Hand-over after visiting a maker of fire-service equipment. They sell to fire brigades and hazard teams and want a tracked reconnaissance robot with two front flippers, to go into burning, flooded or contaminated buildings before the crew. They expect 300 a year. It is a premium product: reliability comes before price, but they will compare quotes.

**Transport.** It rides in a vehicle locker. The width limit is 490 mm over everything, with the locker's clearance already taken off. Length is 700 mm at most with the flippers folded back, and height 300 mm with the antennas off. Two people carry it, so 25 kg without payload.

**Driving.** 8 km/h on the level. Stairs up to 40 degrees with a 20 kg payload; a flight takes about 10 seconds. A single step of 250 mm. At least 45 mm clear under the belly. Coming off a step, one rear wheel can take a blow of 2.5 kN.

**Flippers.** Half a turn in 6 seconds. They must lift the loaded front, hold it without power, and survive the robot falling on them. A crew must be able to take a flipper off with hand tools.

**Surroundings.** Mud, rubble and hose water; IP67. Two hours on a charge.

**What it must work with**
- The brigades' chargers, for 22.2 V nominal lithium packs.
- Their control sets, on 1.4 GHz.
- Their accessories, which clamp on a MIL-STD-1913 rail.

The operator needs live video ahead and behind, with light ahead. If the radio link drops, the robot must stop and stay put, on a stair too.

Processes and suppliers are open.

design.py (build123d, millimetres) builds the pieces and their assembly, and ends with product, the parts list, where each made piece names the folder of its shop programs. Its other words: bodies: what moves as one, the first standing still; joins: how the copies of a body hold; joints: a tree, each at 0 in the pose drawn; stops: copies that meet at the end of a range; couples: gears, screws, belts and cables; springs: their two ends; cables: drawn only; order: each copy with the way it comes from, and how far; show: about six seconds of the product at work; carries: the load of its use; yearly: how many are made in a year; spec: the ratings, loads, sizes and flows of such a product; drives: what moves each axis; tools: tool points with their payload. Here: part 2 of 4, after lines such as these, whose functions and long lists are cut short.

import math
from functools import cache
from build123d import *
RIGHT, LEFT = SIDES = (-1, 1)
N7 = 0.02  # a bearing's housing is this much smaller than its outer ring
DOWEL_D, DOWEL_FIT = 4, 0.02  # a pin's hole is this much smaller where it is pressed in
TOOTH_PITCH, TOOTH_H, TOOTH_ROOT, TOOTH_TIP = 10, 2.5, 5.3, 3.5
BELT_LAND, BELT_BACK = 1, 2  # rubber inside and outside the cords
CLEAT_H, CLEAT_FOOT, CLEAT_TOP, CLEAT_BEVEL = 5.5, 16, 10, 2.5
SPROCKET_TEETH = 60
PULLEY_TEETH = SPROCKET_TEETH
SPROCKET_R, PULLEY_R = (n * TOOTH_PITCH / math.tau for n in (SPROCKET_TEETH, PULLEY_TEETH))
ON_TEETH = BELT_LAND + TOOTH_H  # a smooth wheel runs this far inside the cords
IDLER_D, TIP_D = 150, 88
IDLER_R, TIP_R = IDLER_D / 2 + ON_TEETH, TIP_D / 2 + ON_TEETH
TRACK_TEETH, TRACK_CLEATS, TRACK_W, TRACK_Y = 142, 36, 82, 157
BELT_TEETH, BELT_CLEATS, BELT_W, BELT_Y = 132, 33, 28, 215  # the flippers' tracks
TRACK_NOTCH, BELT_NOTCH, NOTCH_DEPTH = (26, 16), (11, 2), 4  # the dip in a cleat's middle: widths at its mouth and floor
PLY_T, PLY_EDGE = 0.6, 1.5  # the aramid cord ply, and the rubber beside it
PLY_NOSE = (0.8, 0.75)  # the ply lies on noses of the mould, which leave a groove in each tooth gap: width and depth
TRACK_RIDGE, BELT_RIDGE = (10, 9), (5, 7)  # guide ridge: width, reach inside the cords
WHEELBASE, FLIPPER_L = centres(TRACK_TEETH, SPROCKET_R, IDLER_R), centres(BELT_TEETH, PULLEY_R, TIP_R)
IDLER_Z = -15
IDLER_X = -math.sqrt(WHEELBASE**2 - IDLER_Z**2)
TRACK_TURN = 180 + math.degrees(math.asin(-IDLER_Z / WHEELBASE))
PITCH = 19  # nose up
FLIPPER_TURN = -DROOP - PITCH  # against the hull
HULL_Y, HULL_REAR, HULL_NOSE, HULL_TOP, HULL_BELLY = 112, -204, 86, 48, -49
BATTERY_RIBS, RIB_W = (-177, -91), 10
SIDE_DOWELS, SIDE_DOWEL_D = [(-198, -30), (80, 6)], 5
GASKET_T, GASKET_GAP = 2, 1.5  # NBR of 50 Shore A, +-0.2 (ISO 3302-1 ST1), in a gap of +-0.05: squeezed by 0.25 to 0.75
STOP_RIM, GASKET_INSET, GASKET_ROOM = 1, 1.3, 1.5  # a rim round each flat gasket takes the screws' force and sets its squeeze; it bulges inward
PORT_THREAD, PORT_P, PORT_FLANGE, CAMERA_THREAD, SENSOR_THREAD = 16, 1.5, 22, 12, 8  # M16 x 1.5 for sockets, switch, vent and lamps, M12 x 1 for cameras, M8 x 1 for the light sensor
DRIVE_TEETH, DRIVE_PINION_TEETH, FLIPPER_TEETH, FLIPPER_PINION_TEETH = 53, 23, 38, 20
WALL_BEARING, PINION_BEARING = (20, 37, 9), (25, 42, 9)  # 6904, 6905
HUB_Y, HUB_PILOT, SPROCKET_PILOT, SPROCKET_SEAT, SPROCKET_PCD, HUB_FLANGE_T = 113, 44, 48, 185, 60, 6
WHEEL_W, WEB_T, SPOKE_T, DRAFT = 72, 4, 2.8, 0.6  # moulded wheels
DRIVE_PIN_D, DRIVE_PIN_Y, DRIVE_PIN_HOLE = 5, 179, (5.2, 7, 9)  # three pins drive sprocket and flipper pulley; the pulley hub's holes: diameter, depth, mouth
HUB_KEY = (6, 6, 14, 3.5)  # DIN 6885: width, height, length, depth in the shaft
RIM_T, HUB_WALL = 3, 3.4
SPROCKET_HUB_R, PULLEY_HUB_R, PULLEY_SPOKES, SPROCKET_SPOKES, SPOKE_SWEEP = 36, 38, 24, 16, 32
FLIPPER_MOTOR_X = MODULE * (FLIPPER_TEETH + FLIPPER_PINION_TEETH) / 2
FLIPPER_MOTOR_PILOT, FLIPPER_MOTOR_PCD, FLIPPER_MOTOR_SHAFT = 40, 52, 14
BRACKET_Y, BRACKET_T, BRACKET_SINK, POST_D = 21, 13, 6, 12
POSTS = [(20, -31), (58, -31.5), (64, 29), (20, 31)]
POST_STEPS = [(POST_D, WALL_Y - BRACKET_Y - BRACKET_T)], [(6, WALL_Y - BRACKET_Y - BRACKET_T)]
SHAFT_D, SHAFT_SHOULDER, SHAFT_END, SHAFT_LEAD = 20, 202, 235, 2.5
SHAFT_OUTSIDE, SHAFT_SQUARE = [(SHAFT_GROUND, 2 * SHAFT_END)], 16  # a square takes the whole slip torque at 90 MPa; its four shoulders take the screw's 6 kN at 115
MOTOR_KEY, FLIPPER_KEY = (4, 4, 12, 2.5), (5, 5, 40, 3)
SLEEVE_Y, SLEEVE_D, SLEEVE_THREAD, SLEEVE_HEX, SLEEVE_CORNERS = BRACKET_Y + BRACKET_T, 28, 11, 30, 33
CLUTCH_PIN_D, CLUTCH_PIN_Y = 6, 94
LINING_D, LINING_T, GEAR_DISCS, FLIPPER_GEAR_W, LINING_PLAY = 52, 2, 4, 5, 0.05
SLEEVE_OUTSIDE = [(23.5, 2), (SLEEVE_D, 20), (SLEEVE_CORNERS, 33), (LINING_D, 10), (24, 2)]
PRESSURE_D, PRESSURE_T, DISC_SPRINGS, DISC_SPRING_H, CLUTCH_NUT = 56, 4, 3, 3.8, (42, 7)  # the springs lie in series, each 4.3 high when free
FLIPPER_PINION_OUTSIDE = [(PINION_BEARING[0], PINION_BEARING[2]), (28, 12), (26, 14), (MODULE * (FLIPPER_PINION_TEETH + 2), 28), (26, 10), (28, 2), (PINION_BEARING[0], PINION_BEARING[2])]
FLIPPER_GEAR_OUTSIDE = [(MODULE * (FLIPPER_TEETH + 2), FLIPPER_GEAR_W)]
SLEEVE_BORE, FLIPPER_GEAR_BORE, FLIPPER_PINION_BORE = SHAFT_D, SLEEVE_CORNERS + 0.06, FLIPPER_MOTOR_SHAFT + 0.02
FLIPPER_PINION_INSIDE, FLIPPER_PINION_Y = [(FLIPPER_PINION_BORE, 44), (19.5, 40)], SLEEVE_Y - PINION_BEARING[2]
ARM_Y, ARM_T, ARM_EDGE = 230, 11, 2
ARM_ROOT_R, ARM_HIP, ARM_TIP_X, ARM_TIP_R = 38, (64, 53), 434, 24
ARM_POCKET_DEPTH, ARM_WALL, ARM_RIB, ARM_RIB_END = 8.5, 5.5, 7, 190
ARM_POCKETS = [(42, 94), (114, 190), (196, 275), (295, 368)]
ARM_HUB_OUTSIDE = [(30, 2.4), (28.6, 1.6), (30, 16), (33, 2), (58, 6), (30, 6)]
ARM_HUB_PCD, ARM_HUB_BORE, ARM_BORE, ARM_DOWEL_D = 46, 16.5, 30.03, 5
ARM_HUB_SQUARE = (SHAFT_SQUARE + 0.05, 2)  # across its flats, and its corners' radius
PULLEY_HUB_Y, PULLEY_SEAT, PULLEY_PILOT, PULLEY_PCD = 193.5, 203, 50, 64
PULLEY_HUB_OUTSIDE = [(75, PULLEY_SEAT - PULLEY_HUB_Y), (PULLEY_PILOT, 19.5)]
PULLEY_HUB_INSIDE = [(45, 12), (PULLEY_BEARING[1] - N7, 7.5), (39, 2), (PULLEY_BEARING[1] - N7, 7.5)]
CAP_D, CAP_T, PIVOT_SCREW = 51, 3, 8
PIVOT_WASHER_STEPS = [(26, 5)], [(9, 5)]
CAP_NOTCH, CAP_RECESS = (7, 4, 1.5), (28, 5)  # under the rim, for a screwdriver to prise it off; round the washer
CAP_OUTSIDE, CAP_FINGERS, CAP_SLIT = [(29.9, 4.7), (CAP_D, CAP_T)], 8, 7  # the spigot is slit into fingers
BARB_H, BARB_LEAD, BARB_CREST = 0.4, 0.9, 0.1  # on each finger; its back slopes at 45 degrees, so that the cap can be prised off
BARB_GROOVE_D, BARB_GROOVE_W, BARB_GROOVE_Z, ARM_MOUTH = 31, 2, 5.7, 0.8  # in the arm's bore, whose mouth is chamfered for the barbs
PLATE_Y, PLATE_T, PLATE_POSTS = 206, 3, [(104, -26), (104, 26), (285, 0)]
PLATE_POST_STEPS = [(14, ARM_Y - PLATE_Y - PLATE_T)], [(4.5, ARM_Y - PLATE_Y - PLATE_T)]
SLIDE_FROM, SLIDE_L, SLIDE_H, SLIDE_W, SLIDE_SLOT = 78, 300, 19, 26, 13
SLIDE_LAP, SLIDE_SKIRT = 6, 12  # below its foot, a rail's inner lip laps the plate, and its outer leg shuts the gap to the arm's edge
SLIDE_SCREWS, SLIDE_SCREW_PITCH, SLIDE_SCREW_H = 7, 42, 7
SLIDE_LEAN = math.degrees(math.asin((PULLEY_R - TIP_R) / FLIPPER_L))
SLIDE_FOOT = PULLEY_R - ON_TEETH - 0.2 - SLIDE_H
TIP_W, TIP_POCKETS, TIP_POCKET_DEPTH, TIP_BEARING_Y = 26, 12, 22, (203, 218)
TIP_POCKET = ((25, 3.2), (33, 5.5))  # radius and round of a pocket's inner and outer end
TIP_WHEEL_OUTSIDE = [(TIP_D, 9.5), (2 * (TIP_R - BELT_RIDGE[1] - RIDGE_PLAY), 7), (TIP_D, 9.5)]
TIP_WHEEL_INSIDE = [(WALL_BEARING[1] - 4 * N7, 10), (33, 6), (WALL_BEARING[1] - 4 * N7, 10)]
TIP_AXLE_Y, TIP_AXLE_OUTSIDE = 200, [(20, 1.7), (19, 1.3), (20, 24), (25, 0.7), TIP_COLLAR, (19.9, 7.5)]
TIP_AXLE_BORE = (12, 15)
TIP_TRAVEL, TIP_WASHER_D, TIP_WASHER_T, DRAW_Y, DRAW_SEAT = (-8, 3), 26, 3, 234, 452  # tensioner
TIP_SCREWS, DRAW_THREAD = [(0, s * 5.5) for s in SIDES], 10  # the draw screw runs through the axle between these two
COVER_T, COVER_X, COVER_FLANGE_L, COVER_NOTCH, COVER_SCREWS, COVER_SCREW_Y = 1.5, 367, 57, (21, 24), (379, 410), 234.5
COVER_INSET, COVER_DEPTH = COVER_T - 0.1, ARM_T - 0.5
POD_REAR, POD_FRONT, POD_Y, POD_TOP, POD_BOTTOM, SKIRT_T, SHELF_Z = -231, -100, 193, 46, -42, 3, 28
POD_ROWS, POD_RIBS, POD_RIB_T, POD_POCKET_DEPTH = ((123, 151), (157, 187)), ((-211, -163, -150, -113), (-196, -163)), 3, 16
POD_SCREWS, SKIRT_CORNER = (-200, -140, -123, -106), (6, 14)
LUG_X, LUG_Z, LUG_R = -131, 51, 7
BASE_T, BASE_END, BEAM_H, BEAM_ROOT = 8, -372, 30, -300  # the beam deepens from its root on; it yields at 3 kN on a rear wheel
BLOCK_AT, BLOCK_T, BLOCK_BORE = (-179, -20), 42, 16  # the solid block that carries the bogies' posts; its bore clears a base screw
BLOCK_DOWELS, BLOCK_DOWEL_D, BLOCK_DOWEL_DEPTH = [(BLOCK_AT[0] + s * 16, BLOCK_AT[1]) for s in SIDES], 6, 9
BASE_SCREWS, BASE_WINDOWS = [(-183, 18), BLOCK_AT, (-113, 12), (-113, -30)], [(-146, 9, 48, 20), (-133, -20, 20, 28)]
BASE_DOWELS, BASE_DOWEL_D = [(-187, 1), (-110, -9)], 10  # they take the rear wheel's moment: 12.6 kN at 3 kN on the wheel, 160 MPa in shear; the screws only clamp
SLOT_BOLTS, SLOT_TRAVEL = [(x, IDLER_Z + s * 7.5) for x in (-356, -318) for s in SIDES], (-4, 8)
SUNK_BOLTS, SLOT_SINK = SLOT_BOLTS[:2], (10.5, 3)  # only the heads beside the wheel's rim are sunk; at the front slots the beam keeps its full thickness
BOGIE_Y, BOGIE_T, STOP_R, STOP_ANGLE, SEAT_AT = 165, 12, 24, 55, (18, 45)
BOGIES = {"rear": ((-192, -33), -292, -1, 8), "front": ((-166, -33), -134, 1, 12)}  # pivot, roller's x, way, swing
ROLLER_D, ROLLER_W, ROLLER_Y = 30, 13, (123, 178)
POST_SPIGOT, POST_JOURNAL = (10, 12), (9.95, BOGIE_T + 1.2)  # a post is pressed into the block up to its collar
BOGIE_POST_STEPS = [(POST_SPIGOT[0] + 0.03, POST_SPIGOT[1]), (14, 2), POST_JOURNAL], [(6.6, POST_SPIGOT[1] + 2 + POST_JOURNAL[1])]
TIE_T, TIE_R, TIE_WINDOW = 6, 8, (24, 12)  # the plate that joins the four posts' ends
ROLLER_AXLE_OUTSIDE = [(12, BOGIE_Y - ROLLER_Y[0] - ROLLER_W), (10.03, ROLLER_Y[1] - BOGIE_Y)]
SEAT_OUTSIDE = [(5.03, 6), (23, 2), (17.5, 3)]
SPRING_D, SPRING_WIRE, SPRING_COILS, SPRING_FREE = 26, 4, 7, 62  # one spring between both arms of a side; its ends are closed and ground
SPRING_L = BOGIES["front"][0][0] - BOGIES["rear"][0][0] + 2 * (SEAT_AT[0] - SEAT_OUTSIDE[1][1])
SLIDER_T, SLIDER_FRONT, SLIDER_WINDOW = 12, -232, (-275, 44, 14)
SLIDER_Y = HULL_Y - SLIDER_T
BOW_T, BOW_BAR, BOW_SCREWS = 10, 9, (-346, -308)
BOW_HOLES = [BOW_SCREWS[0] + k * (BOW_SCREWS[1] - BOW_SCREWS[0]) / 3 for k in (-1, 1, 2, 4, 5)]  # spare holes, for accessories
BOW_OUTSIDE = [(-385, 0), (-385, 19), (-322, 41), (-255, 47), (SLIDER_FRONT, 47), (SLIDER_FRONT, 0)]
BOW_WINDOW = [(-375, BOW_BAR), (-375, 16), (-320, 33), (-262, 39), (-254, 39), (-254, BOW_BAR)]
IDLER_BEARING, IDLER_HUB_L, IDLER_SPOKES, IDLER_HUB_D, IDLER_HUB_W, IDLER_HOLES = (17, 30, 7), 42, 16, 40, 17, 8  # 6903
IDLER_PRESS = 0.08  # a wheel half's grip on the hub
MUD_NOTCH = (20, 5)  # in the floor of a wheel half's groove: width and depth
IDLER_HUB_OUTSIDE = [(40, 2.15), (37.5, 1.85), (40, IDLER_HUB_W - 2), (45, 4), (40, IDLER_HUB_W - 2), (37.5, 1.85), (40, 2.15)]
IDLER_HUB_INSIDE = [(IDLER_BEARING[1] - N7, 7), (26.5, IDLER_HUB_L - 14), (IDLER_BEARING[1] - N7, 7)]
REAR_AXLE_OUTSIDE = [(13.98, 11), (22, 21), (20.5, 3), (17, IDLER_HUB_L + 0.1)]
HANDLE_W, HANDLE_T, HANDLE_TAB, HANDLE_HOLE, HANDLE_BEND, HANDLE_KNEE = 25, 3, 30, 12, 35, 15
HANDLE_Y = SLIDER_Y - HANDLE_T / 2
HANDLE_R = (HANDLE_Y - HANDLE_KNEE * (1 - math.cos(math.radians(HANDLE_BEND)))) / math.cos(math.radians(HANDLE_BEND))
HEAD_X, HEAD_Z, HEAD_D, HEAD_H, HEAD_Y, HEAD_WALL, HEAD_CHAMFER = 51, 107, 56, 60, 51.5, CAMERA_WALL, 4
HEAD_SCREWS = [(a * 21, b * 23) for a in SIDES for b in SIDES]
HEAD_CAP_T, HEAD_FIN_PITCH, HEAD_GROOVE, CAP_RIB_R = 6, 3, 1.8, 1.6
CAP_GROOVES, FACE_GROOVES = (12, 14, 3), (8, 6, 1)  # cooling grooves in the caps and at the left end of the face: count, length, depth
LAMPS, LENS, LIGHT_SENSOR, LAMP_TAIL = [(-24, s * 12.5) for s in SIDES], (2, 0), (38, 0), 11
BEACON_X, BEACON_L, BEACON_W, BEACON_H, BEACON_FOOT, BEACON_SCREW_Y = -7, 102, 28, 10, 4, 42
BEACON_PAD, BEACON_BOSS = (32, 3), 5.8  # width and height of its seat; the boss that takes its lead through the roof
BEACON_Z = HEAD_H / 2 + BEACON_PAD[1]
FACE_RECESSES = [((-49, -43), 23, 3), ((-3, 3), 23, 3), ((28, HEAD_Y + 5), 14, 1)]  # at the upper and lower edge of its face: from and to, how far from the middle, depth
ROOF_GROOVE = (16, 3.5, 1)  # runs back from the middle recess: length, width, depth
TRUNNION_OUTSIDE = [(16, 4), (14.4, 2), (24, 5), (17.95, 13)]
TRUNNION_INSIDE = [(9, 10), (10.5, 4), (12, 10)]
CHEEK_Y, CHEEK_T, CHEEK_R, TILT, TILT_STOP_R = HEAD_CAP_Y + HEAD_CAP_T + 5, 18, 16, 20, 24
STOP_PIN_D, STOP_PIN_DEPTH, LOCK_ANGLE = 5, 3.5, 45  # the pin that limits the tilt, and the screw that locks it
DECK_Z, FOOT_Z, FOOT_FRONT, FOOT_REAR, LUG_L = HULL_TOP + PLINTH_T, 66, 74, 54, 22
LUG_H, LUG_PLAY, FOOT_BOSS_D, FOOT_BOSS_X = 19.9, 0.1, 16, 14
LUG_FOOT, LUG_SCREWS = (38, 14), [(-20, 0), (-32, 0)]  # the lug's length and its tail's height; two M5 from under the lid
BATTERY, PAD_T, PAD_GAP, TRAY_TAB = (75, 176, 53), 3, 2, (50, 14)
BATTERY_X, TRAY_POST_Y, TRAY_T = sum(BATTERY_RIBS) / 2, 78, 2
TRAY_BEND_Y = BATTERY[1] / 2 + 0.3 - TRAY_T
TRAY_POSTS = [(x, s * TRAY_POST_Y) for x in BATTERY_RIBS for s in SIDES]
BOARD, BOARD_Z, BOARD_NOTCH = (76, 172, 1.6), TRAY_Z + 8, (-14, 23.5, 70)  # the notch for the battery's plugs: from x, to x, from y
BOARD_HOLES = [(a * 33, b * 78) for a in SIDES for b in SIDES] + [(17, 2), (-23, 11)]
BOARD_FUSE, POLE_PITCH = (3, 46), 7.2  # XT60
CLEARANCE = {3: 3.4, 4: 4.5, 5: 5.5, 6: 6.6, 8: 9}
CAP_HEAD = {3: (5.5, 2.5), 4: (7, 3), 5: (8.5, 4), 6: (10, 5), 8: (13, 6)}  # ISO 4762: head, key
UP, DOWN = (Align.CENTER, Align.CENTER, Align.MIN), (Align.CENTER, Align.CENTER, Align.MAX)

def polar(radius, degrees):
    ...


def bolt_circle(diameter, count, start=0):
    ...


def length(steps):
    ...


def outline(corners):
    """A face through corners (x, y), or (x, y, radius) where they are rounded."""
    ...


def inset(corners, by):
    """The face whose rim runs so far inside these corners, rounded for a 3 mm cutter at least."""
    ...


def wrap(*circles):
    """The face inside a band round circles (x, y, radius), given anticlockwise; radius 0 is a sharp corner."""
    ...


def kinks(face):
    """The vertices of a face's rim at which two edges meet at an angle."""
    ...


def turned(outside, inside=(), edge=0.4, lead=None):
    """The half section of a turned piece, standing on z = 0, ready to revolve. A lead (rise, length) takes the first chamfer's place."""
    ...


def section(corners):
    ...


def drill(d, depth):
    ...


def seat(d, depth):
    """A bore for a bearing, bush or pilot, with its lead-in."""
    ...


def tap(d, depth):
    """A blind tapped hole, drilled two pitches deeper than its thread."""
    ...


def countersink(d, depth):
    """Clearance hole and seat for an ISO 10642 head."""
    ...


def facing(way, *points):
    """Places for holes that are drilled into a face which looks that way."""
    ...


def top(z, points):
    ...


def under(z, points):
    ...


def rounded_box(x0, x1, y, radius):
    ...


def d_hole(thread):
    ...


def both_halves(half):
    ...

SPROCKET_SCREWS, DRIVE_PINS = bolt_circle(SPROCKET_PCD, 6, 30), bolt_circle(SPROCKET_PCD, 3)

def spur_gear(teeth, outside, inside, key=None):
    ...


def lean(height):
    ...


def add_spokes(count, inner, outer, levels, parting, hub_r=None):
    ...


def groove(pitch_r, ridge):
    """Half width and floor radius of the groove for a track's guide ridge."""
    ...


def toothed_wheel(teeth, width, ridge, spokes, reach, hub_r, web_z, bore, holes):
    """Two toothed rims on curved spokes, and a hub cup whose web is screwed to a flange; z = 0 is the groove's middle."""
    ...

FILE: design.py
def make_sprocket():
    web = SPROCKET_SEAT - TRACK_Y
    return toothed_wheel(SPROCKET_TEETH, WHEEL_W, TRACK_RIDGE, SPROCKET_SPOKES, (-12, web - 2), SPROCKET_HUB_R, web, SPROCKET_PILOT + 0.2, {CLEARANCE[5]: SPROCKET_SCREWS, DRIVE_PIN_HOLE[0]: DRIVE_PINS})


def make_flipper_pulley():
    web = PULLEY_SEAT - BELT_Y
    return toothed_wheel(PULLEY_TEETH, BELT_W, BELT_RIDGE, PULLEY_SPOKES, (web + 1, -web - 1), PULLEY_HUB_R, web, PULLEY_PILOT + 0.2, {CLEARANCE[4]: bolt_circle(PULLEY_PCD, 6, 30)})


def make_idler_half():
    """Two of these, back to back, make a rear wheel; z = 0 is the wheel's middle."""
    (half, floor), rim, high, bore = groove(IDLER_R, TRACK_RIDGE), IDLER_D / 2, WHEEL_W / 2, (IDLER_HUB_D - IDLER_PRESS) / 2
    inside, band, hub = rim - 4, floor - RIM_T, bore + HUB_WALL
    with BuildPart() as wheel:
        revolve(section([(band + lean(half), 0), (floor - lean(half), 0), (floor, half), (rim, half), (rim - lean(high - half), high), (inside + lean(high - half), high),
                         (inside, half + RIM_T), (band + lean(RIM_T), half + RIM_T), (band, half)]), Axis.Z)
        with BuildSketch(Plane.YZ.offset(band - 3)) as notch:  # mud leaves the groove through these
            Trapezoid(*MUD_NOTCH, 60, align=(Align.CENTER, Align.MIN))
        add([extrude(notch.sketch, 8, mode=Mode.PRIVATE).rotate(Axis.Z, 360 * k / IDLER_HOLES) for k in range(IDLER_HOLES)], mode=Mode.SUBTRACT)
        add_spokes(IDLER_SPOKES, bore + HUB_WALL / 2 + 0.3, inside + 1.5, (half, IDLER_HUB_W - 1), half)
        low = IDLER_HUB_OUTSIDE[3][1] / 2
        revolve(section([(bore, low), (hub - lean(half), low), (hub, half), (hub - lean(IDLER_HUB_W), IDLER_HUB_W), (bore, IDLER_HUB_W)]), Axis.Z)
    return wheel.part


# ================================================================ tracks
def on_loop(big, small, span, s, height=0):
    """The place s along the cords and height outside them, and the angle at which it faces out.
    s runs anticlockwise from the far point of the driven wheel, which stands at the origin; the other stands at x = span."""
    slant = math.degrees(math.asin((big - small) / span))
    run, arcs = span * math.cos(math.radians(slant)), (big * math.radians(90 + slant), small * math.radians(180 - 2 * slant))
    s %= 2 * arcs[0] + 2 * run + arcs[1]
    for size, centre, radius, start, straight in ((arcs[0], 0, big, 180, False), (run, 0, big, 270 + slant, True), (arcs[1], span, small, 270 + slant, False),
                                                  (run, span, small, 90 - slant, True), (math.inf, 0, big, 90 - slant, False)):
        if s <= size:
            angle = start if straight else start + math.degrees(s / radius)
            return Vector(centre, 0) + Vector(polar(radius + height, angle)) + Vector(polar(s * straight, angle + 90)), angle
        s -= size


def cleat(width, notch):
    """A cross bar with a dip in its middle, standing on the track's back: x along the track, z out of it."""
    sunk, (mouth, floor) = 1.2, notch
    levels = [Wire.make_rect(thick, wide, Plane.XY.offset(z)) for z, thick, wide in ((-sunk, CLEAT_FOOT + sunk, width - 0.4), (CLEAT_H, CLEAT_TOP, width - 2 * CLEAT_BEVEL))]
    dip = Plane.YZ.offset(-CLEAT_FOOT) * both_halves([(floor / 2, CLEAT_H - NOTCH_DEPTH), (mouth / 2, CLEAT_H)])
    return Solid.make_loft(levels, ruled=True) - Solid.extrude(dip, (2 * CLEAT_FOOT, 0, 0))


def cord_ply(big, small, span, width):
    """The endless tension member, which lies on a track's pitch line."""
    outer, inner = (wrap((0, 0, big + s * PLY_T / 2), (span, 0, small + s * PLY_T / 2)) for s in (1, -1))
    with BuildPart() as ply:
        extrude(outer - inner, width / 2 - PLY_EDGE, both=True)
    return ply.part


def track(big, small, span, teeth, cleats, width, notch, ridge, turn):
    """An endless toothed track that lies turned so far against the hull; a cleat stands on the floor under its far wheel."""
    spot = lambda s, height=0: on_loop(big, small, span, s, height)
    band = lambda height: wrap((0, 0, big + height), (span, 0, small + height))
    tooth = [(-TOOTH_ROOT / 2, BELT_LAND), (-TOOTH_TIP / 2, ON_TEETH), (TOOTH_TIP / 2, ON_TEETH), (TOOTH_ROOT / 2, BELT_LAND)]
    nose, depth = PLY_NOSE
    tooth += [((TOOTH_PITCH + s * nose) / 2, BELT_LAND - deep) for s in SIDES for deep in (depth, 0)[::s]]
    total = teeth * TOOTH_PITCH
    first = total / 2 + small * math.radians((90 - turn - PITCH) % 360 - 180)
    mesh = big * math.radians(180 - turn)
    bar, ply = cleat(width, notch), cord_ply(big, small, span, width)
    with BuildPart() as belt:
        with BuildSketch():
            add(band(BELT_BACK))
            add(outline([tuple(spot(mesh + k * TOOTH_PITCH + u, -deep)[0])[:2] for k in range(teeth) for u, deep in tooth]), mode=Mode.SUBTRACT)
        extrude(amount=width / 2, both=True)
        extrude(band(0) - band(-ridge[1]), ridge[0] / 2, both=True)
        places = [spot(first + k * total / cleats, BELT_BACK) for k in range(cleats)]
        add([bar.moved(Plane(origin=at, x_dir=polar(1, angle + 90), z_dir=polar(1, angle)).location) for at, angle in places])
        add(ply, mode=Mode.SUBTRACT)
    return belt.part


def make_main_track():
    return track(SPROCKET_R, IDLER_R, WHEELBASE, TRACK_TEETH, TRACK_CLEATS, TRACK_W, TRACK_NOTCH, TRACK_RIDGE, TRACK_TURN)


def make_flipper_track():
    return track(PULLEY_R, TIP_R, FLIPPER_L, BELT_TEETH, BELT_CLEATS, BELT_W, BELT_NOTCH, BELT_RIDGE, FLIPPER_TURN)


# ================================================================ flipper drive
def make_flipper_shaft():
    with BuildPart() as shaft:
        revolve(turned(SHAFT_OUTSIDE, edge=SHAFT_LEAD), Axis.Z)
        for s in SIDES:
            with BuildSketch(Plane.XY.offset(SHAFT_END + s * SHAFT_SHOULDER)):
                Circle(SHAFT_D)
                Rectangle(SHAFT_SQUARE, SHAFT_SQUARE, mode=Mode.SUBTRACT)
            extrude(amount=s * (SHAFT_END - SHAFT_SHOULDER), mode=Mode.SUBTRACT)
            with facing((0, 0, s), (0, 0, SHAFT_END + s * SHAFT_END)):
                tap(PIVOT_SCREW, 16)
        with facing((1, 0, 0), (SHAFT_D / 2, 0, SHAFT_END + CLUTCH_PIN_Y)):
            drill(CLUTCH_PIN_D - DOWEL_FIT, SHAFT_D)
    return shaft.part


def make_clutch_sleeve():
    with BuildPart() as sleeve:
        revolve(turned(SLEEVE_OUTSIDE, [(SLEEVE_BORE, length(SLEEVE_OUTSIDE))]), Axis.Z)
        with BuildSketch():  # the flats drive linings and pressure plate; the gear's discs ride on the round corners
            Circle(SLEEVE_CORNERS)
            RegularPolygon(SLEEVE_HEX / 2, 6, major_radius=False, mode=Mode.SUBTRACT)
        extrude(amount=length(SLEEVE_OUTSIDE[:3]), mode=Mode.SUBTRACT)
        with facing((1, 0, 0), (LINING_D / 2, 0, CLUTCH_PIN_Y - SLEEVE_Y)):
            drill(CLUTCH_PIN_D, LINING_D)
    return sleeve.part


def make_friction_lining():
    with BuildPart() as lining:
        Cylinder(LINING_D / 2, LINING_T, align=UP)
        hexagon(SLEEVE_HEX + LINING_PLAY, LINING_T, mode=Mode.SUBTRACT)
    return lining.part


def make_pressure_plate():
    with BuildPart() as plate:
        Cylinder(PRESSURE_D / 2, PRESSURE_T, align=UP)
        hexagon(SLEEVE_HEX + 0.4, PRESSURE_T, mode=Mode.SUBTRACT)
    return plate.part


def make_flipper_gear():
    return spur_gear(FLIPPER_TEETH, FLIPPER_GEAR_OUTSIDE, [(FLIPPER_GEAR_BORE, FLIPPER_GEAR_W)])


def make_flipper_pinion():
    return spur_gear(FLIPPER_PINION_TEETH, FLIPPER_PINION_OUTSIDE, FLIPPER_PINION_INSIDE, FLIPPER_KEY)


FLIPPER_MOTOR_SCREWS = [(FLIPPER_MOTOR_X + x, y) for x, y in bolt_circle(FLIPPER_MOTOR_PCD, 4, 45)]


def make_motor_bracket():
    """Carries the gear motor, and the inner bearings of flipper shaft and pinion."""
    lobes = [(x, y, 6.5) for x, y in POSTS]
    with BuildPart() as bracket:
        extrude(wrap((0, 0, 23), *lobes[:2], (FLIPPER_MOTOR_X, 0, 28), *lobes[2:]), BRACKET_T)
        with top(BRACKET_T, [(0, 0)]):
            seat(WALL_BEARING[1] - N7, WALL_BEARING[2])
            drill(WALL_BEARING[1] - 5, BRACKET_T)
        with top(BRACKET_T, [(FLIPPER_MOTOR_X, 0)]):
            seat(PINION_BEARING[1] - N7, PINION_BEARING[2])
        with under(0, [(FLIPPER_MOTOR_X, 0)]):
            seat(FLIPPER_MOTOR_PILOT, BRACKET_T)
        with top(BRACKET_T, FLIPPER_MOTOR_SCREWS + POSTS):
            drill(CLEARANCE[5], BRACKET_T)
        with under(0, POSTS):
            drill(CAP_HEAD[5][0] + 1, BRACKET_SINK)
    return bracket.part


def make_bracket_post():
    with BuildPart() as post:
        revolve(turned(*POST_STEPS), Axis.Z)
    return post.part


# ================================================================ flippers
ARM_SLOPE = math.degrees(math.atan2(ARM_HIP[1], ARM_TIP_X - ARM_HIP[0]) - math.asin(ARM_TIP_R / math.hypot(ARM_TIP_X - ARM_HIP[0], ARM_HIP[1])))


def arm_edge(x):
    return ARM_HIP[1] - (x - ARM_HIP[0]) * math.tan(math.radians(ARM_SLOPE))


def on_arm_edge(x, s, z, out=0):
    """A place on the arm's upper (s = 1) or lower edge: its z points out of the edge, its x toward the tip."""
    way = Vector(math.sin(math.radians(ARM_SLOPE)), s * math.cos(math.radians(ARM_SLOPE)))
    return Plane(origin=Vector(x, s * arm_edge(x), z) + way * out, x_dir=polar(1, -s * ARM_SLOPE), z_dir=way).location


def make_flipper_arm():
    slot_x, travel = FLIPPER_L + sum(TIP_TRAVEL) / 2, TIP_TRAVEL[1] - TIP_TRAVEL[0]
    with BuildPart() as arm:
        with BuildSketch() as plan:
            add(wrap((0, 0, ARM_ROOT_R), (ARM_HIP[0], -ARM_HIP[1], 0), (ARM_TIP_X, 0, ARM_TIP_R), (*ARM_HIP, 0)))
            fillet(kinks(plan.face()), 12)
        extrude(amount=ARM_T)
        fillet(arm.edges().group_by(Axis.Z)[-1], ARM_EDGE)
        for start, end in ARM_POCKETS:
            half = [min(arm_edge(x), ARM_ROOT_R + x / 5) - ARM_WALL for x in (start, end)]
            edges = [[s * wide for wide in half] for s in SIDES]
            for near, far in [([s * ARM_RIB / 2] * 2, edge) for s, edge in zip(SIDES, edges)] if end <= ARM_RIB_END else [edges]:  # a rib for side loads near the root
                extrude(outline([(start, near[0], 8), (end, near[1], 8), (end, far[1], 8), (start, far[0], 8)]), ARM_POCKET_DEPTH, mode=Mode.SUBTRACT)
        with under(0, [(0, 0)]):
            seat(ARM_BORE, ARM_T)
        with under(BARB_GROOVE_Z, [(0, 0)]):
            drill(BARB_GROOVE_D, BARB_GROOVE_W)
        with top(ARM_T, [(0, 0)]):
            Cone(ARM_BORE / 2, ARM_BORE / 2 + ARM_MOUTH, ARM_MOUTH, align=DOWN, mode=Mode.SUBTRACT)
        with under(0, bolt_circle(ARM_HUB_PCD, 6, 30) + PLATE_POSTS):
            tap(4, 7.2)
        with under(0, bolt_circle(ARM_HUB_PCD, 3)):
            drill(ARM_DOWEL_D - DOWEL_FIT, 6.5)
        for wide, deep in ((20, ARM_T), (TIP_WASHER_D + 1, TIP_WASHER_T)):  # the tip axle slides here
            with BuildSketch(Plane.XY.offset(ARM_T)):
                with Locations((slot_x, 0)):
                    SlotCenterToCenter(travel, wide)
            extrude(amount=-deep, mode=Mode.SUBTRACT)
        extrude(rounded_box(DRAW_SEAT, DRAW_SEAT + 12, 6, 3.1), DRAW_Y - ARM_Y + 3.2, mode=Mode.SUBTRACT)  # for the head of the screw that draws it
        with facing((1, 0, 0), (DRAW_SEAT, 0, DRAW_Y - ARM_Y)):
            drill(CLEARANCE[3], 8)
        with Locations(*[on_arm_edge(x, s, COVER_SCREW_Y - ARM_Y) for x in COVER_SCREWS for s in SIDES]):
            tap(3, 6)
    return arm.part


def make_tip_cover():
    """z = 0 lies on the arm's outer face; the flanges are bent down over its edges."""
    inset, deep, t, span = COVER_INSET, COVER_DEPTH, COVER_T, COVER_FLANGE_L
    with BuildPart() as cover:
        with BuildSketch():
            roots = [on_arm_edge(COVER_X, s, 0, -inset).position for s in SIDES]
            add(wrap((roots[0].X, roots[0].Y, 0), (ARM_TIP_X, 0, ARM_TIP_R - inset), (roots[1].X, roots[1].Y, 0)))
            add(rounded_box(COVER_X - 20, COVER_X + COVER_NOTCH[0], COVER_NOTCH[1] / 2, 10), mode=Mode.SUBTRACT)
        extrude(amount=t)
        for s in SIDES:
            edge = Plane(on_arm_edge(COVER_X, s, 0, -inset))
            with BuildSketch(Plane(origin=edge.origin, x_dir=edge.z_dir, z_dir=edge.z_dir.cross(Vector(0, 0, 1)))) as flange:
                with Locations((0, -t)):
                    Circle(2 * t)
                    Circle(t, mode=Mode.SUBTRACT)
                    Rectangle(2 * t, 2 * t, align=Align.MIN, mode=Mode.INTERSECT)
                with Locations((t, -deep)):
                    Rectangle(t, deep - t, align=Align.MIN)
            extrude(flange.sketch, span, dir=edge.x_dir)
        with Locations(*[on_arm_edge(x, s, COVER_SCREW_Y - ARM_Y - ARM_T, 2) for x in COVER_SCREWS for s in SIDES]):
            drill(CLEARANCE[3], 3)
    return cover.part


def make_arm_hub():
    with BuildPart() as hub:
        revolve(turned(ARM_HUB_OUTSIDE, [(ARM_HUB_BORE, length(ARM_HUB_OUTSIDE))]), Axis.Z)
        with BuildSketch():
            RectangleRounded(ARM_HUB_SQUARE[0], *ARM_HUB_SQUARE)
        extrude(amount=length(ARM_HUB_OUTSIDE), mode=Mode.SUBTRACT)
        with under(length(ARM_HUB_OUTSIDE[:4]), bolt_circle(ARM_HUB_PCD, 3)):  # three dowels carry the torque into the arm
            drill(ARM_DOWEL_D + DOWEL_FIT, ARM_HUB_OUTSIDE[4][1])
        with under(length(ARM_HUB_OUTSIDE[:4]), bolt_circle(ARM_HUB_PCD, 6, 30)):
            countersink(4, ARM_HUB_OUTSIDE[4][1])
    return hub.part


def make_pulley_hub():
    with BuildPart() as hub:
        revolve(turned(PULLEY_HUB_OUTSIDE, PULLEY_HUB_INSIDE), Axis.Z)
        with under(0, bolt_circle(SPROCKET_PCD, 6)):  # the drive pins drop into any three of these
            d, depth, mouth = DRIVE_PIN_HOLE
            drill(d, depth)
            Cone(d / 2, mouth / 2, (mouth - d) / 2, align=DOWN, mode=Mode.SUBTRACT)
        with top(PULLEY_HUB_OUTSIDE[0][1], bolt_circle(PULLEY_PCD, 6, 30)):
            drill(4, PULLEY_HUB_OUTSIDE[0][1])
    return hub.part


def make_pivot_washer():
    high = length(PIVOT_WASHER_STEPS[0])
    with BuildPart() as washer:
        revolve(turned(*PIVOT_WASHER_STEPS), Axis.Z)
        with top(high, [(0, 0)]):
            countersink(PIVOT_SCREW, high)
    return washer.part


def make_pivot_cap():
    """Snaps into a groove in the arm's bore, over the screw that holds the flipper on."""
    spigot, long = CAP_OUTSIDE[0]
    r, crest = spigot / 2, BARB_LEAD + BARB_CREST
    with BuildPart() as cap:
        revolve(turned(CAP_OUTSIDE, edge=0.8), Axis.Z)
        revolve(Plane.XZ * outline([(0, 0), (r, 0), (r + BARB_H, BARB_LEAD), (r + BARB_H, crest), (r, crest + BARB_H), (0, crest + BARB_H)]), Axis.Z)
        with under(0, [(0, 0)]):
            drill(*CAP_RECESS)
        with BuildSketch():
            with PolarLocations(r, CAP_FINGERS):
                Rectangle(CAP_SLIT, CAP_SLIT)
        extrude(amount=long, mode=Mode.SUBTRACT)
        with BuildSketch(Plane.XY.offset(length(CAP_OUTSIDE) - CAP_T)):
            with PolarLocations(CAP_D / 2, 2, 90):
                RectangleRounded(2 * CAP_NOTCH[1], CAP_NOTCH[0], 2.6)
        extrude(amount=CAP_NOTCH[2], mode=Mode.SUBTRACT)
    return cap.part


def on_slide(along, height, s):
    """A point in the flipper's plane, measured along the upper (s = 1) or lower slide rail and up from its foot."""
    spot = Vector(SLIDE_FROM + along, SLIDE_FOOT + height).rotate(Axis.Z, -SLIDE_LEAN)
    return spot.X, s * spot.Y


SLIDE_HOLES = [SLIDE_L / 2 + (k - (SLIDE_SCREWS - 1) / 2) * SLIDE_SCREW_PITCH for k in range(SLIDE_SCREWS)]


def make_inner_plate():
    with BuildPart() as plate:
        with BuildSketch() as plan:
            add(outline([on_slide(along, SLIDE_SLOT, s) for s in SIDES for along in (2, SLIDE_L - 2)[::s]]))
            Circle(PULLEY_R + 4, mode=Mode.SUBTRACT)
            with Locations((FLIPPER_L + TIP_TRAVEL[0], 0)):
                Circle(TIP_D / 2 + 1.5, mode=Mode.SUBTRACT)
        extrude(amount=PLATE_T)
        with under(0, PLATE_POSTS):
            countersink(4, PLATE_T)
        with under(0, [on_slide(along, SLIDE_SCREW_H, s) for s in SIDES for along in SLIDE_HOLES]):
            drill(3, PLATE_T)
    return plate.part

def make_plate_post():
    with BuildPart() as post:
        revolve(turned(*PLATE_POST_STEPS), Axis.Z)
    return post.part


def slide_section():
    """x runs out from the rail's inner face, y up from its foot."""
    lip, middle, (half, floor) = PLATE_Y - BELT_Y + SLIDE_W / 2, SLIDE_W / 2, groove(SLIDE_H + ON_TEETH, BELT_RIDGE)
    return outline([(0, -SLIDE_LAP), (lip, -SLIDE_LAP), (lip, SLIDE_SLOT), (lip + PLATE_T + 0.2, SLIDE_SLOT), (lip + PLATE_T + 0.2, 0), (SLIDE_W - 15, 0), (SLIDE_W - 15, 11), (SLIDE_W - 4, 11),
                    (SLIDE_W - 4, -SLIDE_SKIRT), (SLIDE_W, -SLIDE_SKIRT), (SLIDE_W, SLIDE_H, 1), (middle + half, SLIDE_H), (middle + half, floor), (middle - half, floor), (middle - half, SLIDE_H), (0, SLIDE_H, 1)])


def make_slide_rail():
    with BuildPart() as rail:
        extrude(slide_section(), SLIDE_L)
        with facing((-1, 0, 0), *[(0, SLIDE_SCREW_H, along) for along in SLIDE_HOLES]):
            countersink(3, 12)
    return rail.part


def make_tip_wheel():
    with BuildPart() as wheel:
        revolve(turned(TIP_WHEEL_OUTSIDE, TIP_WHEEL_INSIDE, 0.8), Axis.Z)
        with BuildSketch():
            with PolarLocations(0, TIP_POCKETS):
                add(wrap(*[(r, 0, size) for r, size in TIP_POCKET]))
        extrude(amount=TIP_POCKET_DEPTH, mode=Mode.SUBTRACT)
    return wheel.part


def make_tip_axle():
    with BuildPart() as axle:
        revolve(turned(TIP_AXLE_OUTSIDE), Axis.Z)
        with top(length(TIP_AXLE_OUTSIDE), TIP_SCREWS):
            tap(4, 14)
        across = TIP_AXLE_OUTSIDE[-1][0]
        with facing((-1, 0, 0), (-across / 2, 0, DRAW_Y - TIP_AXLE_Y)):
            drill(3, across)
            drill(CLEARANCE[3], across - DRAW_THREAD)
        with under(0, [(0, 0)]):
            drill(*TIP_AXLE_BORE)
    return axle.part


def make_tip_washer():
    with BuildPart() as washer:
        revolve(turned([(TIP_WASHER_D, TIP_WASHER_T)]), Axis.Z)
        with top(TIP_WASHER_T, TIP_SCREWS):
            countersink(4, TIP_WASHER_T)
    return washer.part


# ================================================================ pods and suspension
def roller_centre(x):
    """Where a roller at x rests on the teeth of the track's lower run."""
    angle = TRACK_TURN + 90 - math.degrees(math.asin((SPROCKET_R - IDLER_R) / WHEELBASE))
    across, up = polar(1, angle)
    return x, (SPROCKET_R - ON_TEETH - ROLLER_D / 2 - x * across) / up


def stop_post(bogie):
    (x, z), _, way, _ = BOGIES[bogie]
    return x + way * polar(STOP_R, STOP_ANGLE)[0], z + polar(STOP_R, STOP_ANGLE)[1]


BOGIE_POSTS = [BOGIES[bogie][0] for bogie in BOGIES] + [stop_post(bogie) for bogie in BOGIES]


def pod_base(side):
    """Carries the suspension, and reaches back as the beam on which the rear wheel's slider is clamped."""
    low, high = IDLER_Z - BEAM_H / 2, IDLER_Z + BEAM_H / 2
    with BuildPart() as base:
        with BuildSketch():
            add(outline([(BASE_END, low, 5), (BEAM_ROOT, low, 20), (-215, POD_BOTTOM - 2, 10), (POD_FRONT, POD_BOTTOM - 2, 5), (POD_FRONT, SHELF_Z), (-212, SHELF_Z, 3), (-245, high, 20), (BASE_END, high, 5)]))
            for x, z, long, tall in BASE_WINDOWS:
                with Locations((x, z)):
                    RectangleRounded(long, tall, 6, mode=Mode.SUBTRACT)
        extrude(amount=BASE_T)
        for wide, deep, bolts in ((CLEARANCE[5], BASE_T, SLOT_BOLTS), (*SLOT_SINK, SUNK_BOLTS)):
            with BuildSketch(Plane.XY.offset(BASE_T)):
                with Locations(*[(x + sum(SLOT_TRAVEL) / 2, z) for x, z in bolts]):
                    SlotCenterToCenter(SLOT_TRAVEL[1] - SLOT_TRAVEL[0], wide)
            extrude(amount=-deep, mode=Mode.SUBTRACT)
        with top(BASE_T, BASE_SCREWS):
            drill(CLEARANCE[5], BASE_T)
        with under(0, BASE_DOWELS):
            seat(BASE_DOWEL_D + DOWEL_FIT, BASE_T)
        with top(BASE_T, BLOCK_DOWELS):
            seat(BLOCK_DOWEL_D + DOWEL_FIT, BASE_T)
        with top(BASE_T, BOGIE_POSTS):
            drill(6, BASE_T)
        with facing((0, 1, 0), *[(x, SHELF_Z, BASE_T / 2) for x in POD_SCREWS]):
            tap(4, 8.2)
        if side == LEFT:
            mirror(about=Plane.XZ, mode=Mode.REPLACE)
    return base.part


def make_right_pod_base():
    return pod_base(RIGHT)


def make_left_pod_base():
    return pod_base(LEFT)


def pod_section(side):
    """Shelf, skirt and the lug's rib; x is the hull's y, and y its z."""
    inner, outer = POD_ROWS[0][1], POD_ROWS[1][0]
    corners = [(HULL_Y, SHELF_Z), (POD_Y - SKIRT_T, SHELF_Z, 4), (POD_Y - SKIRT_T, POD_BOTTOM), (POD_Y, POD_BOTTOM), (POD_Y, POD_TOP, 3),
               (outer, POD_TOP), (outer, LUG_Z + LUG_R), (inner, LUG_Z + LUG_R), (inner, POD_TOP), (HULL_Y, POD_TOP)]
    return outline([(side * (y - HULL_Y), *rest) for y, *rest in corners])


def pod_shell(side):
    """z is the hull's; y = 0 lies on the side plate."""
    across = lambda y: side * (y - HULL_Y)
    with BuildPart() as shell:
        extrude(Plane.YZ.offset(POD_REAR) * pod_section(side), POD_FRONT - POD_REAR)
        with BuildSketch(Plane.XY.offset(POD_TOP)):  # the rib is cut back to a lug
            with Locations(((POD_REAR + POD_FRONT) / 2, across(POD_ROWS[0][1]))):
                Rectangle(POD_FRONT - POD_REAR, 30)
            with Locations((LUG_X, across(POD_ROWS[0][1]))):
                Rectangle(2 * LUG_R + 4, 30, mode=Mode.SUBTRACT)
        extrude(amount=20, mode=Mode.SUBTRACT)
        chamfer(shell.edges().filter_by(Axis.Y).group_by(Axis.Z)[-1], 4)
        corner = outline([(POD_REAR, POD_BOTTOM), (POD_REAR + SKIRT_CORNER[0], POD_BOTTOM), (POD_REAR, POD_BOTTOM + SKIRT_CORNER[1])])
        extrude(Plane.XZ * corner, POD_Y, both=True, mode=Mode.SUBTRACT)
        with BuildSketch(Plane.XY.offset(POD_TOP)):
            for (inner, outer), between in zip(POD_ROWS, POD_RIBS):
                ribs = [POD_REAR + POD_RIB_T / 2, *between, POD_FRONT - POD_RIB_T / 2]
                for rear, front in zip(ribs, ribs[1:]):
                    with Locations(((rear + front) / 2, across((inner + outer) / 2))):
                        RectangleRounded(front - rear - POD_RIB_T, outer - inner, 3.5)
        extrude(amount=-POD_POCKET_DEPTH, mode=Mode.SUBTRACT)
        with top(POD_TOP, [(x, across(HULL_Y + BASE_T / 2)) for x in POD_SCREWS]):
            drill(CLEARANCE[4], POD_TOP - SHELF_Z)
        with facing((0, side, 0), (LUG_X, across(POD_ROWS[1][0]), LUG_Z)):
            drill(CLEARANCE[4], POD_ROWS[1][0] - POD_ROWS[0][1])
    return shell.part


def make_right_pod_shell():
    return pod_shell(RIGHT)


def make_left_pod_shell():
    return pod_shell(LEFT)


def bogie_arm(bogie):
    """A bell crank about its pivot: the roller below, the spring's seat above, and an arc slot that limits its swing."""
    (px, pz), roller_x, way, swing = BOGIES[bogie]
    end, (seat_x, seat_z) = roller_centre(roller_x), SEAT_AT
    roller, journal, slot = (end[0] - px, end[1] - pz), POST_JOURNAL[0], 10.4
    slack = math.degrees((slot - journal) / 2 / STOP_R)
    angles = [STOP_ANGLE - slack, STOP_ANGLE - swing / 2, STOP_ANGLE - swing + slack]
    arc = [(way * x, z) for x, z in (polar(STOP_R, a) for a in angles)]
    with BuildPart() as arm:
        with BuildSketch() as plan:
            add(wrap((0, 0, 10), (*roller, 8.5)))
            add(wrap((0, 0, 9), (*arc[1], 12)))
            add(outline([(way * seat_x, arc[1][1]), (way * (seat_x + 9), arc[1][1]), (way * (seat_x + 9), seat_z + 9, 3), (way * seat_x, seat_z + 9, 1)]))
            fillet(kinks(plan.face()), 3.5)
            SlotArc(Edge.make_three_point_arc(*arc), slot, mode=Mode.SUBTRACT)
        extrude(amount=BOGIE_T)
        with top(BOGIE_T, [(0, 0)]):
            drill(12, BOGIE_T)
        with top(BOGIE_T, [roller]):
            drill(10, BOGIE_T)
        with facing((-way, 0, 0), (way * seat_x, seat_z, BOGIE_T / 2)):
            drill(5, 9)
    return arm.part


def make_rear_bogie_arm():
    return bogie_arm("rear")


def make_front_bogie_arm():
    return bogie_arm("front")


def round_the_posts():
    rear, front, rear_stop, front_stop = BOGIE_POSTS
    return wrap(*[(x, z, TIE_R) for x, z in (rear, front, front_stop, rear_stop)])


def make_bogie_block():
    """Dowelled to the pod base, it brings the posts out to the bogies' plane."""
    with BuildPart() as block:
        extrude(round_the_posts(), BLOCK_T)
        with top(BLOCK_T, BOGIE_POSTS):
            seat(POST_SPIGOT[0], POST_SPIGOT[1] + 1)
            drill(CLEARANCE[6], BLOCK_T)
        with top(BLOCK_T, [BLOCK_AT]):
            drill(BLOCK_BORE, BLOCK_T)
        with under(0, BLOCK_DOWELS):
            seat(BLOCK_DOWEL_D - DOWEL_FIT, BLOCK_DOWEL_DEPTH)
    return block.part


def make_bogie_post():
    with BuildPart() as post:
        revolve(turned(*BOGIE_POST_STEPS), Axis.Z)
    return post.part


def make_tie_plate():
    """Shares a bogie's force on its stop among all four posts."""
    with BuildPart() as plate:
        with BuildSketch():
            add(round_the_posts())
            with Locations(BLOCK_AT):
                SlotOverall(*TIE_WINDOW, mode=Mode.SUBTRACT)
            with Locations(*BOGIE_POSTS):
                Circle(CLEARANCE[6] / 2, mode=Mode.SUBTRACT)
        extrude(amount=TIE_T)
    return plate.part


def make_roller_axle():
    with BuildPart() as axle:
        revolve(turned(ROLLER_AXLE_OUTSIDE), Axis.Z)
        with top(length(ROLLER_AXLE_OUTSIDE), [(0, 0)]):
            tap(6, 10)
        with under(0, [(0, 0)]):
            tap(6, 10)
    return axle.part


def make_spring_seat():
    with BuildPart() as stud:
        revolve(turned(SEAT_OUTSIDE), Axis.Z)
    return stud.part


def make_bogie_spring():
    with BuildPart() as spring:
        with BuildSketch():
            Circle(SPRING_D / 2)
            Circle(SPRING_D / 2 - SPRING_WIRE, mode=Mode.SUBTRACT)
        extrude(amount=SPRING_L)
    return spring.part


# ================================================================ tail
def make_axle_slider():
    """The rear axle stands at its origin."""
    front = SLIDER_FRONT - IDLER_X
    with BuildPart() as slider:
        with BuildSketch():
            add(outline([(-BEAM_H / 2, -BEAM_H / 2, 10), (front, -BEAM_H / 2, 2), (front, BEAM_H / 2, 2), (-BEAM_H / 2, BEAM_H / 2, 10)]))
            with Locations((SLIDER_WINDOW[0] - IDLER_X, 0)):
                SlotOverall(*SLIDER_WINDOW[1:], mode=Mode.SUBTRACT)
        extrude(amount=SLIDER_T)
        with top(SLIDER_T, [(0, 0)]):
            seat(14, SLIDER_T)
        with top(SLIDER_T, [(x - IDLER_X, z - IDLER_Z) for x, z in SLOT_BOLTS]):
            drill(5, SLIDER_T)
        with facing((0, 1, 0), *[(x - IDLER_X, BEAM_H / 2, SLIDER_T / 2) for x in BOW_SCREWS]):
            drill(CLEARANCE[4], BEAM_H)
        with facing((1, 0, 0), (front, 0, SLIDER_T / 2)):
            drill(4, 24)
    return slider.part


def arched(points):
    """A face with a flat foot and an arch from its second point to its fourth."""
    edges = [Edge.make_line(*points[:2]), Edge.make_three_point_arc(*points[1:4]), *[Edge.make_line(a, b) for a, b in zip(points[3:], points[4:] + points[:1])]]
    face = Face(Wire(edges))
    return face if face.normal_at().Z > 0 else -face


def make_tail_bow():
    with BuildPart() as bow:
        for points, radius, mode in ((BOW_OUTSIDE, 2, Mode.ADD), (BOW_WINDOW, 3.2, Mode.SUBTRACT)):
            face = arched(points)
            extrude(face.fillet_2d(radius, kinks(face)), BOW_T, mode=mode)
        with facing((0, -1, 0), *[(x, 0, BOW_T / 2) for x in (*BOW_SCREWS, *BOW_HOLES)]):
            drill(CLEARANCE[4], BOW_BAR + 1)
    return bow.part


def make_rear_axle():
    with BuildPart() as axle:
        revolve(turned(REAR_AXLE_OUTSIDE), Axis.Z)
        with top(length(REAR_AXLE_OUTSIDE), [(0, 0)]):
            tap(8, 18)
        with under(0, [(0, 0)]):
            tap(8, 18)
    return axle.part


def make_idler_hub():
    with BuildPart() as hub:
        revolve(turned(IDLER_HUB_OUTSIDE, IDLER_HUB_INSIDE), Axis.Z)
    return hub.part


def make_tail_handle():
    """A flat bar from one rear axle to the other; the origin lies midway between them."""
    with BuildPart() as handle:
        with BuildLine() as path:
            tab = Line((HANDLE_HOLE, HANDLE_Y), (HANDLE_HOLE - HANDLE_TAB, HANDLE_Y))
            knee = JernArc(tab @ 1, tab % 1, HANDLE_KNEE, HANDLE_BEND)
            bow = JernArc(knee @ 1, knee % 1, HANDLE_R, 180 - 2 * HANDLE_BEND)
            knee = JernArc(bow @ 1, bow % 1, HANDLE_KNEE, HANDLE_BEND)
            Line(knee @ 1, (HANDLE_HOLE, -HANDLE_Y))
        with BuildSketch(Plane.YZ.offset(HANDLE_HOLE)):
            with Locations((HANDLE_Y, 0)):
                Rectangle(HANDLE_T, HANDLE_W)
        sweep(path=path.wire())
        with facing((0, 1, 0), (0, SLIDER_Y, 0)):
            drill(CLEARANCE[8], 2 * SLIDER_Y)
    return handle.part


# ================================================================ camera head; its origin is on the tilt axis
def head_corners():
    x, z, c = HEAD_D / 2, HEAD_H / 2, HEAD_CHAMFER
    return [(x, c - z), (x, z - c), (x - c, z), (c - x, z), (-x, z - c), (-x, c - z), (c - x, -z), (x - c, -z)]


def head_wall():
    x, z, (sx, sz) = HEAD_D / 2 - HEAD_WALL, HEAD_H / 2 - HEAD_WALL, (abs(v) - 4 for v in HEAD_SCREWS[0])
    corner = [(x, sz), (sx + 2.5, sz), (sx, sz + 2.5), (sx, z)]
    room = [(a * u, b * v) for a, b in ((1, 1), (-1, 1), (-1, -1), (1, -1)) for u, v in corner[:: a * b]]
    return outline(head_corners()) - outline(room)


def head_section():
    with BuildSketch() as wall:
        add(head_wall())
        with Locations((BEACON_X, HEAD_H / 2)):
            Rectangle(*BEACON_PAD, align=(Align.CENTER, Align.MIN))
    return wall.sketch


def make_head_body():
    lens, front = d_hole(CAMERA_THREAD), Plane.YZ.offset(HEAD_D / 2)
    with BuildPart() as body:
        extrude(Plane.XZ * head_section(), HEAD_Y, both=True)
        for thread, places in ((PORT_THREAD, LAMPS), (SENSOR_THREAD, [LIGHT_SENSOR])):
            with facing((1, 0, 0), *[(HEAD_D / 2, y, z) for y, z in places]):
                drill(thread, LAMP_TAIL + 1)
        extrude(front * Pos(*LENS) * lens, -HEAD_WALL, mode=Mode.SUBTRACT)
        with top(BEACON_Z, [(BEACON_X, s * BEACON_SCREW_Y) for s in SIDES]):
            tap(3, 4.8)
        with top(BEACON_Z, [(BEACON_X, 0)]):
            drill(BEACON_BOSS + 0.2, HEAD_WALL + BEACON_PAD[1])
        count, long, deep = FACE_GROOVES
        with BuildSketch(front):
            with Locations((HEAD_Y, 0)), GridLocations(0, HEAD_FIN_PITCH, 1, count):
                SlotOverall(2 * long, HEAD_GROOVE)
        extrude(amount=-deep, mode=Mode.SUBTRACT)
        long, wide, deep = ROOF_GROOVE
        with BuildSketch(Plane.XY.offset(HEAD_H / 2)):
            with Locations((HEAD_D / 2, 0)):
                SlotOverall(2 * long, wide)
        extrude(amount=-deep, mode=Mode.SUBTRACT)
        for s in SIDES:
            for (start, end), z, deep in FACE_RECESSES:
                extrude(front * outline([(start, s * z, 2.6), (end, s * z, 2.6), (end, s * HEAD_H), (start, s * HEAD_H)]), -deep, mode=Mode.SUBTRACT)
            with facing((0, s, 0), *[(x, s * HEAD_Y, z) for x, z in HEAD_SCREWS]):
                tap(3, 7.5)
    return body.part


def make_head_gasket():
    with BuildPart() as gasket:
        with BuildSketch():
            add(head_wall())
            add(inset(head_corners(), GASKET_INSET), mode=Mode.INTERSECT)
            with Locations(*HEAD_SCREWS):
                Circle(CLEARANCE[3] / 2, mode=Mode.SUBTRACT)
        extrude(amount=GASKET_T)
    return gasket.part


def make_head_cap():
    (count, long, deep), (wide, high) = CAP_GROOVES, BEACON_PAD
    with BuildPart() as cap:
        with BuildSketch() as plan:  # two ribs step down from the beacon's seat; so that one cap fits both ends it has two more below
            add(outline(head_corners()))
            with Locations((BEACON_X + 1, 0)):
                Rectangle(wide - 2, HEAD_H + 2 * high)
            fillet([v for v in plan.vertices() if abs(abs(v.Y) - HEAD_H / 2) < 0.01 and abs(v.X - BEACON_X) < wide / 2 + 0.01], CAP_RIB_R)
        extrude(amount=HEAD_CAP_T)
        with Locations(*[(0, s * (HEAD_H / 2 + high), HEAD_CAP_T) for s in SIDES]):
            Box(HEAD_D, high, HEAD_CAP_T, mode=Mode.SUBTRACT)
        extrude(outline(head_corners()) - inset(head_corners(), STOP_RIM), GASKET_GAP, dir=(0, 0, -1))
        with BuildSketch(Plane.XY.offset(HEAD_CAP_T)):  # cooling grooves
            with GridLocations(HEAD_D, HEAD_FIN_PITCH, 2, count):
                SlotOverall(2 * long, HEAD_GROOVE)
        extrude(amount=-deep, mode=Mode.SUBTRACT)
        with top(HEAD_CAP_T, HEAD_SCREWS):
            drill(CLEARANCE[3], HEAD_CAP_T)
        with top(HEAD_CAP_T, [(0, 0)]):
            drill(TRUNNION_OUTSIDE[0][0], HEAD_CAP_T)
        with top(HEAD_CAP_T, [(0, s * TILT_STOP_R) for s in SIDES]):
            drill(STOP_PIN_D - DOWEL_FIT, STOP_PIN_DEPTH)
    return cap.part


def make_head_trunnion():
    with BuildPart() as trunnion:
        revolve(turned(TRUNNION_OUTSIDE, TRUNNION_INSIDE), Axis.Z)
    return trunnion.part


def make_head_cheek():
    """One of the two brackets in which the head tilts."""
    deck, foot, front, rear = DECK_Z - HEAD_Z, FOOT_Z - HEAD_Z, FOOT_FRONT - HEAD_X, FOOT_REAR - HEAD_X
    flat, lug_top, slot = CHEEK_R * math.tan(math.radians(22.5)), deck + LUG_H + LUG_PLAY, STOP_PIN_D + 0.5
    slack = math.degrees((slot - STOP_PIN_D) / 2 / TILT_STOP_R)
    with BuildPart() as cheek:
        with BuildSketch():
            add(outline([(rear, deck), (FOOT_BOSS_X, deck), (FOOT_BOSS_X, FOOT_BOSS_X - CHEEK_R - flat, 6), (CHEEK_R, -flat), (CHEEK_R, flat), (flat, CHEEK_R), (-flat, CHEEK_R), (-CHEEK_R, flat),
                         (-CHEEK_R, lug_top, 2), (rear, lug_top, 3.5)]))
            SlotArc(Edge.make_three_point_arc(*[polar(TILT_STOP_R, -90 + k * (TILT - slack)) for k in (-1, 0, 1)]), slot, mode=Mode.SUBTRACT)
        extrude(amount=CHEEK_T)
        with top(CHEEK_T, [(0, 0)]):
            seat(18, CHEEK_T)
        with facing((1, 0, 0), (front, foot, CHEEK_T / 2)):
            Cylinder(FOOT_BOSS_D / 2, front - rear, align=DOWN)
            drill(11, 6)
            drill(CLEARANCE[6], front - rear + 4)
        with facing(polar(1, LOCK_ANGLE), (*polar(CHEEK_R, LOCK_ANGLE), CHEEK_T / 2)):
            drill(6, CHEEK_R - 7)
    return cheek.part


def make_cheek_lug():
    """Stands on the lid behind a cheek's foot; x = 0 is the face that the foot is screwed to."""
    long, tail = LUG_FOOT
    with BuildPart() as lug:
        extrude(Plane.XZ * outline([(0, 0), (0, LUG_H, 4), (-LUG_L, LUG_H, 6), (-long, tail, 4), (-long, 0)]), CHEEK_T / 2, both=True)
        with facing((1, 0, 0), (0, 0, FOOT_Z - DECK_Z)):
            tap(6, 12.6)
        with under(0, LUG_SCREWS):
            tap(5, 10.3)
    return lug.part


# ================================================================ battery bay
def make_board_tray():
    with BuildPart() as tray:
        with BuildSketch():
            wide, long = BATTERY_RIBS[1] - BATTERY_RIBS[0] + 11, 2 * TRAY_POST_Y + 12
            Rectangle(TRAY_TAB[0], 2 * TRAY_BEND_Y)
            RectangleRounded(wide, long, 4)
            with Locations((-wide / 2, 0)):  # the lower sockets' leads come up here
                RectangleRounded(16, long - 26, 4, mode=Mode.SUBTRACT)
            with Locations(*[(x - BATTERY_X, y) for x, y in TRAY_POSTS]):
                Circle(CLEARANCE[4] / 2, mode=Mode.SUBTRACT)
            with Locations(*BOARD_HOLES):
                Circle(2.1, mode=Mode.SUBTRACT)
        extrude(amount=TRAY_T)
        with BuildSketch(Plane.YZ) as tabs:  # they hold the battery's ends
            with Locations((TRAY_BEND_Y, -TRAY_T)):
                Circle(2 * TRAY_T)
                Circle(TRAY_T, mode=Mode.SUBTRACT)
                Rectangle(2 * TRAY_T, 2 * TRAY_T, align=Align.MIN, mode=Mode.INTERSECT)
            with Locations((TRAY_BEND_Y + TRAY_T, -TRAY_TAB[1])):
                Rectangle(TRAY_T, TRAY_TAB[1] - TRAY_T, align=Align.MIN)
            mirror(about=Plane.YZ)
        extrude(tabs.sketch, TRAY_TAB[0] / 2, both=True)
    return tray.part


def make_battery_pad():
    with BuildPart() as pad:
        with BuildSketch():
            RectangleRounded(BATTERY[0] - 16, BATTERY[1] - 56, 5)
        extrude(amount=PAD_T)
    return pad.part


def board_outline():
    x, y, (rear, front, floor) = BOARD[0] / 2, BOARD[1] / 2, BOARD_NOTCH
    return outline([(*corner, 2) for corner in ((-x, -y), (x, -y), (x, y), (front, y), (front, floor), (rear, floor), (rear, y), (-x, y))])


def make_control_board():
    with BuildPart() as board:
        with BuildSketch():
            add(board_outline())
            with Locations(*BOARD_HOLES):
                Circle(1.6, mode=Mode.SUBTRACT)
            with Locations(BOARD_FUSE):
                Circle(1.2, mode=Mode.SUBTRACT)
        extrude(amount=BOARD[2])
    return board.part


# ================================================================ bought parts
SCREWS = {
    "Side plate screw": ("ISO10642", 4, 16), "Track motor screw": ("ISO10642", 4, 20), "Gear case screw": ("ISO4762", 5, 16), "Sprocket screw": ("ISO10642", 5, 14),
    "Flipper motor screw": ("ISO4762", 5, 20), "Bracket screw": ("ISO4762", 5, 80), "Reader screw": ("ISO4762", 3, 16), "Encoder set screw": ("ISO4026", 4, 5),
    "Arm hub screw": ("ISO10642", 4, 12), "Pulley screw": ("ISO4762", 4, 12), "Inner plate screw": ("ISO10642", 4, 30), "Slide rail screw": ("ISO10642", 3, 8),
    "Tip axle screw": ("ISO10642", 4, 16), "Draw screw": ("ISO4762", 3, 25), "Tip cover screw": ("ISO7380", 3, 6), "Pivot screw": ("ISO10642", PIVOT_SCREW, 20),
    "Pod base screw": ("ISO4762", 5, 14), "Pod shell screw": ("ISO4762", 4, 25), "Lug bolt": ("ISO4762", 4, 12), "Bogie screw": ("ISO4762", 6, 70), "Roller screw": ("ISO7380", 6, 20),
    "Slider screw": ("ISO7380", 5, 16), "Jack bolt": ("ISO4017", 4, 40), "Bow screw": ("ISO4762", 4, 45), "Handle screw": ("ISO7380", 8, 20), "Rear wheel screw": ("ISO7380", 8, 16),
    "Front lid screw": ("ISO7380", 3, 8), "Rear lid screw": ("ISO7380", 3, 10), "Rail screw": ("ISO4762", 4, 10), "Module screw": ("ISO7380", 3, 6),
    "Tray screw": ("ISO7380", 4, 8), "Board screw": ("ISO7380", 3, 6), "Cheek lug screw": ("ISO10642", 5, 16), "Cheek screw": ("ISO4762", 6, 25),
    "Tilt lock screw": ("ISO4026", 6, 8), "Head cap screw": ("ISO4762", 3, 14), "Beacon screw": ("ISO7380", 3, 8), "Shoe clamp screw": ("ISO4762", 3, 12), "Shoe key screw": ("ISO7380", 4, 10),
}
PINS = {"Side plate dowel": (SIDE_DOWEL_D, 16), "Gear case dowel": (DOWEL_D, 16), "Clutch pin": (CLUTCH_PIN_D, 40), "Tilt stop pin": (STOP_PIN_D, 16), "Drive pin": (DRIVE_PIN_D, 20), "Arm dowel": (ARM_DOWEL_D, 12),
        "Pod base dowel": (BASE_DOWEL_D, 2 * BASE_T), "Bogie block dowel": (BLOCK_DOWEL_D, 16)}
KEYS = {"Motor key": MOTOR_KEY, "Hub key": HUB_KEY, "Flipper pinion key": FLIPPER_KEY}
CLIPS = {"Pinion circlip": 12, "Hub circlip": 35, "Arm hub circlip": 30, "Tip circlip": 20, "Idler circlip": 40}
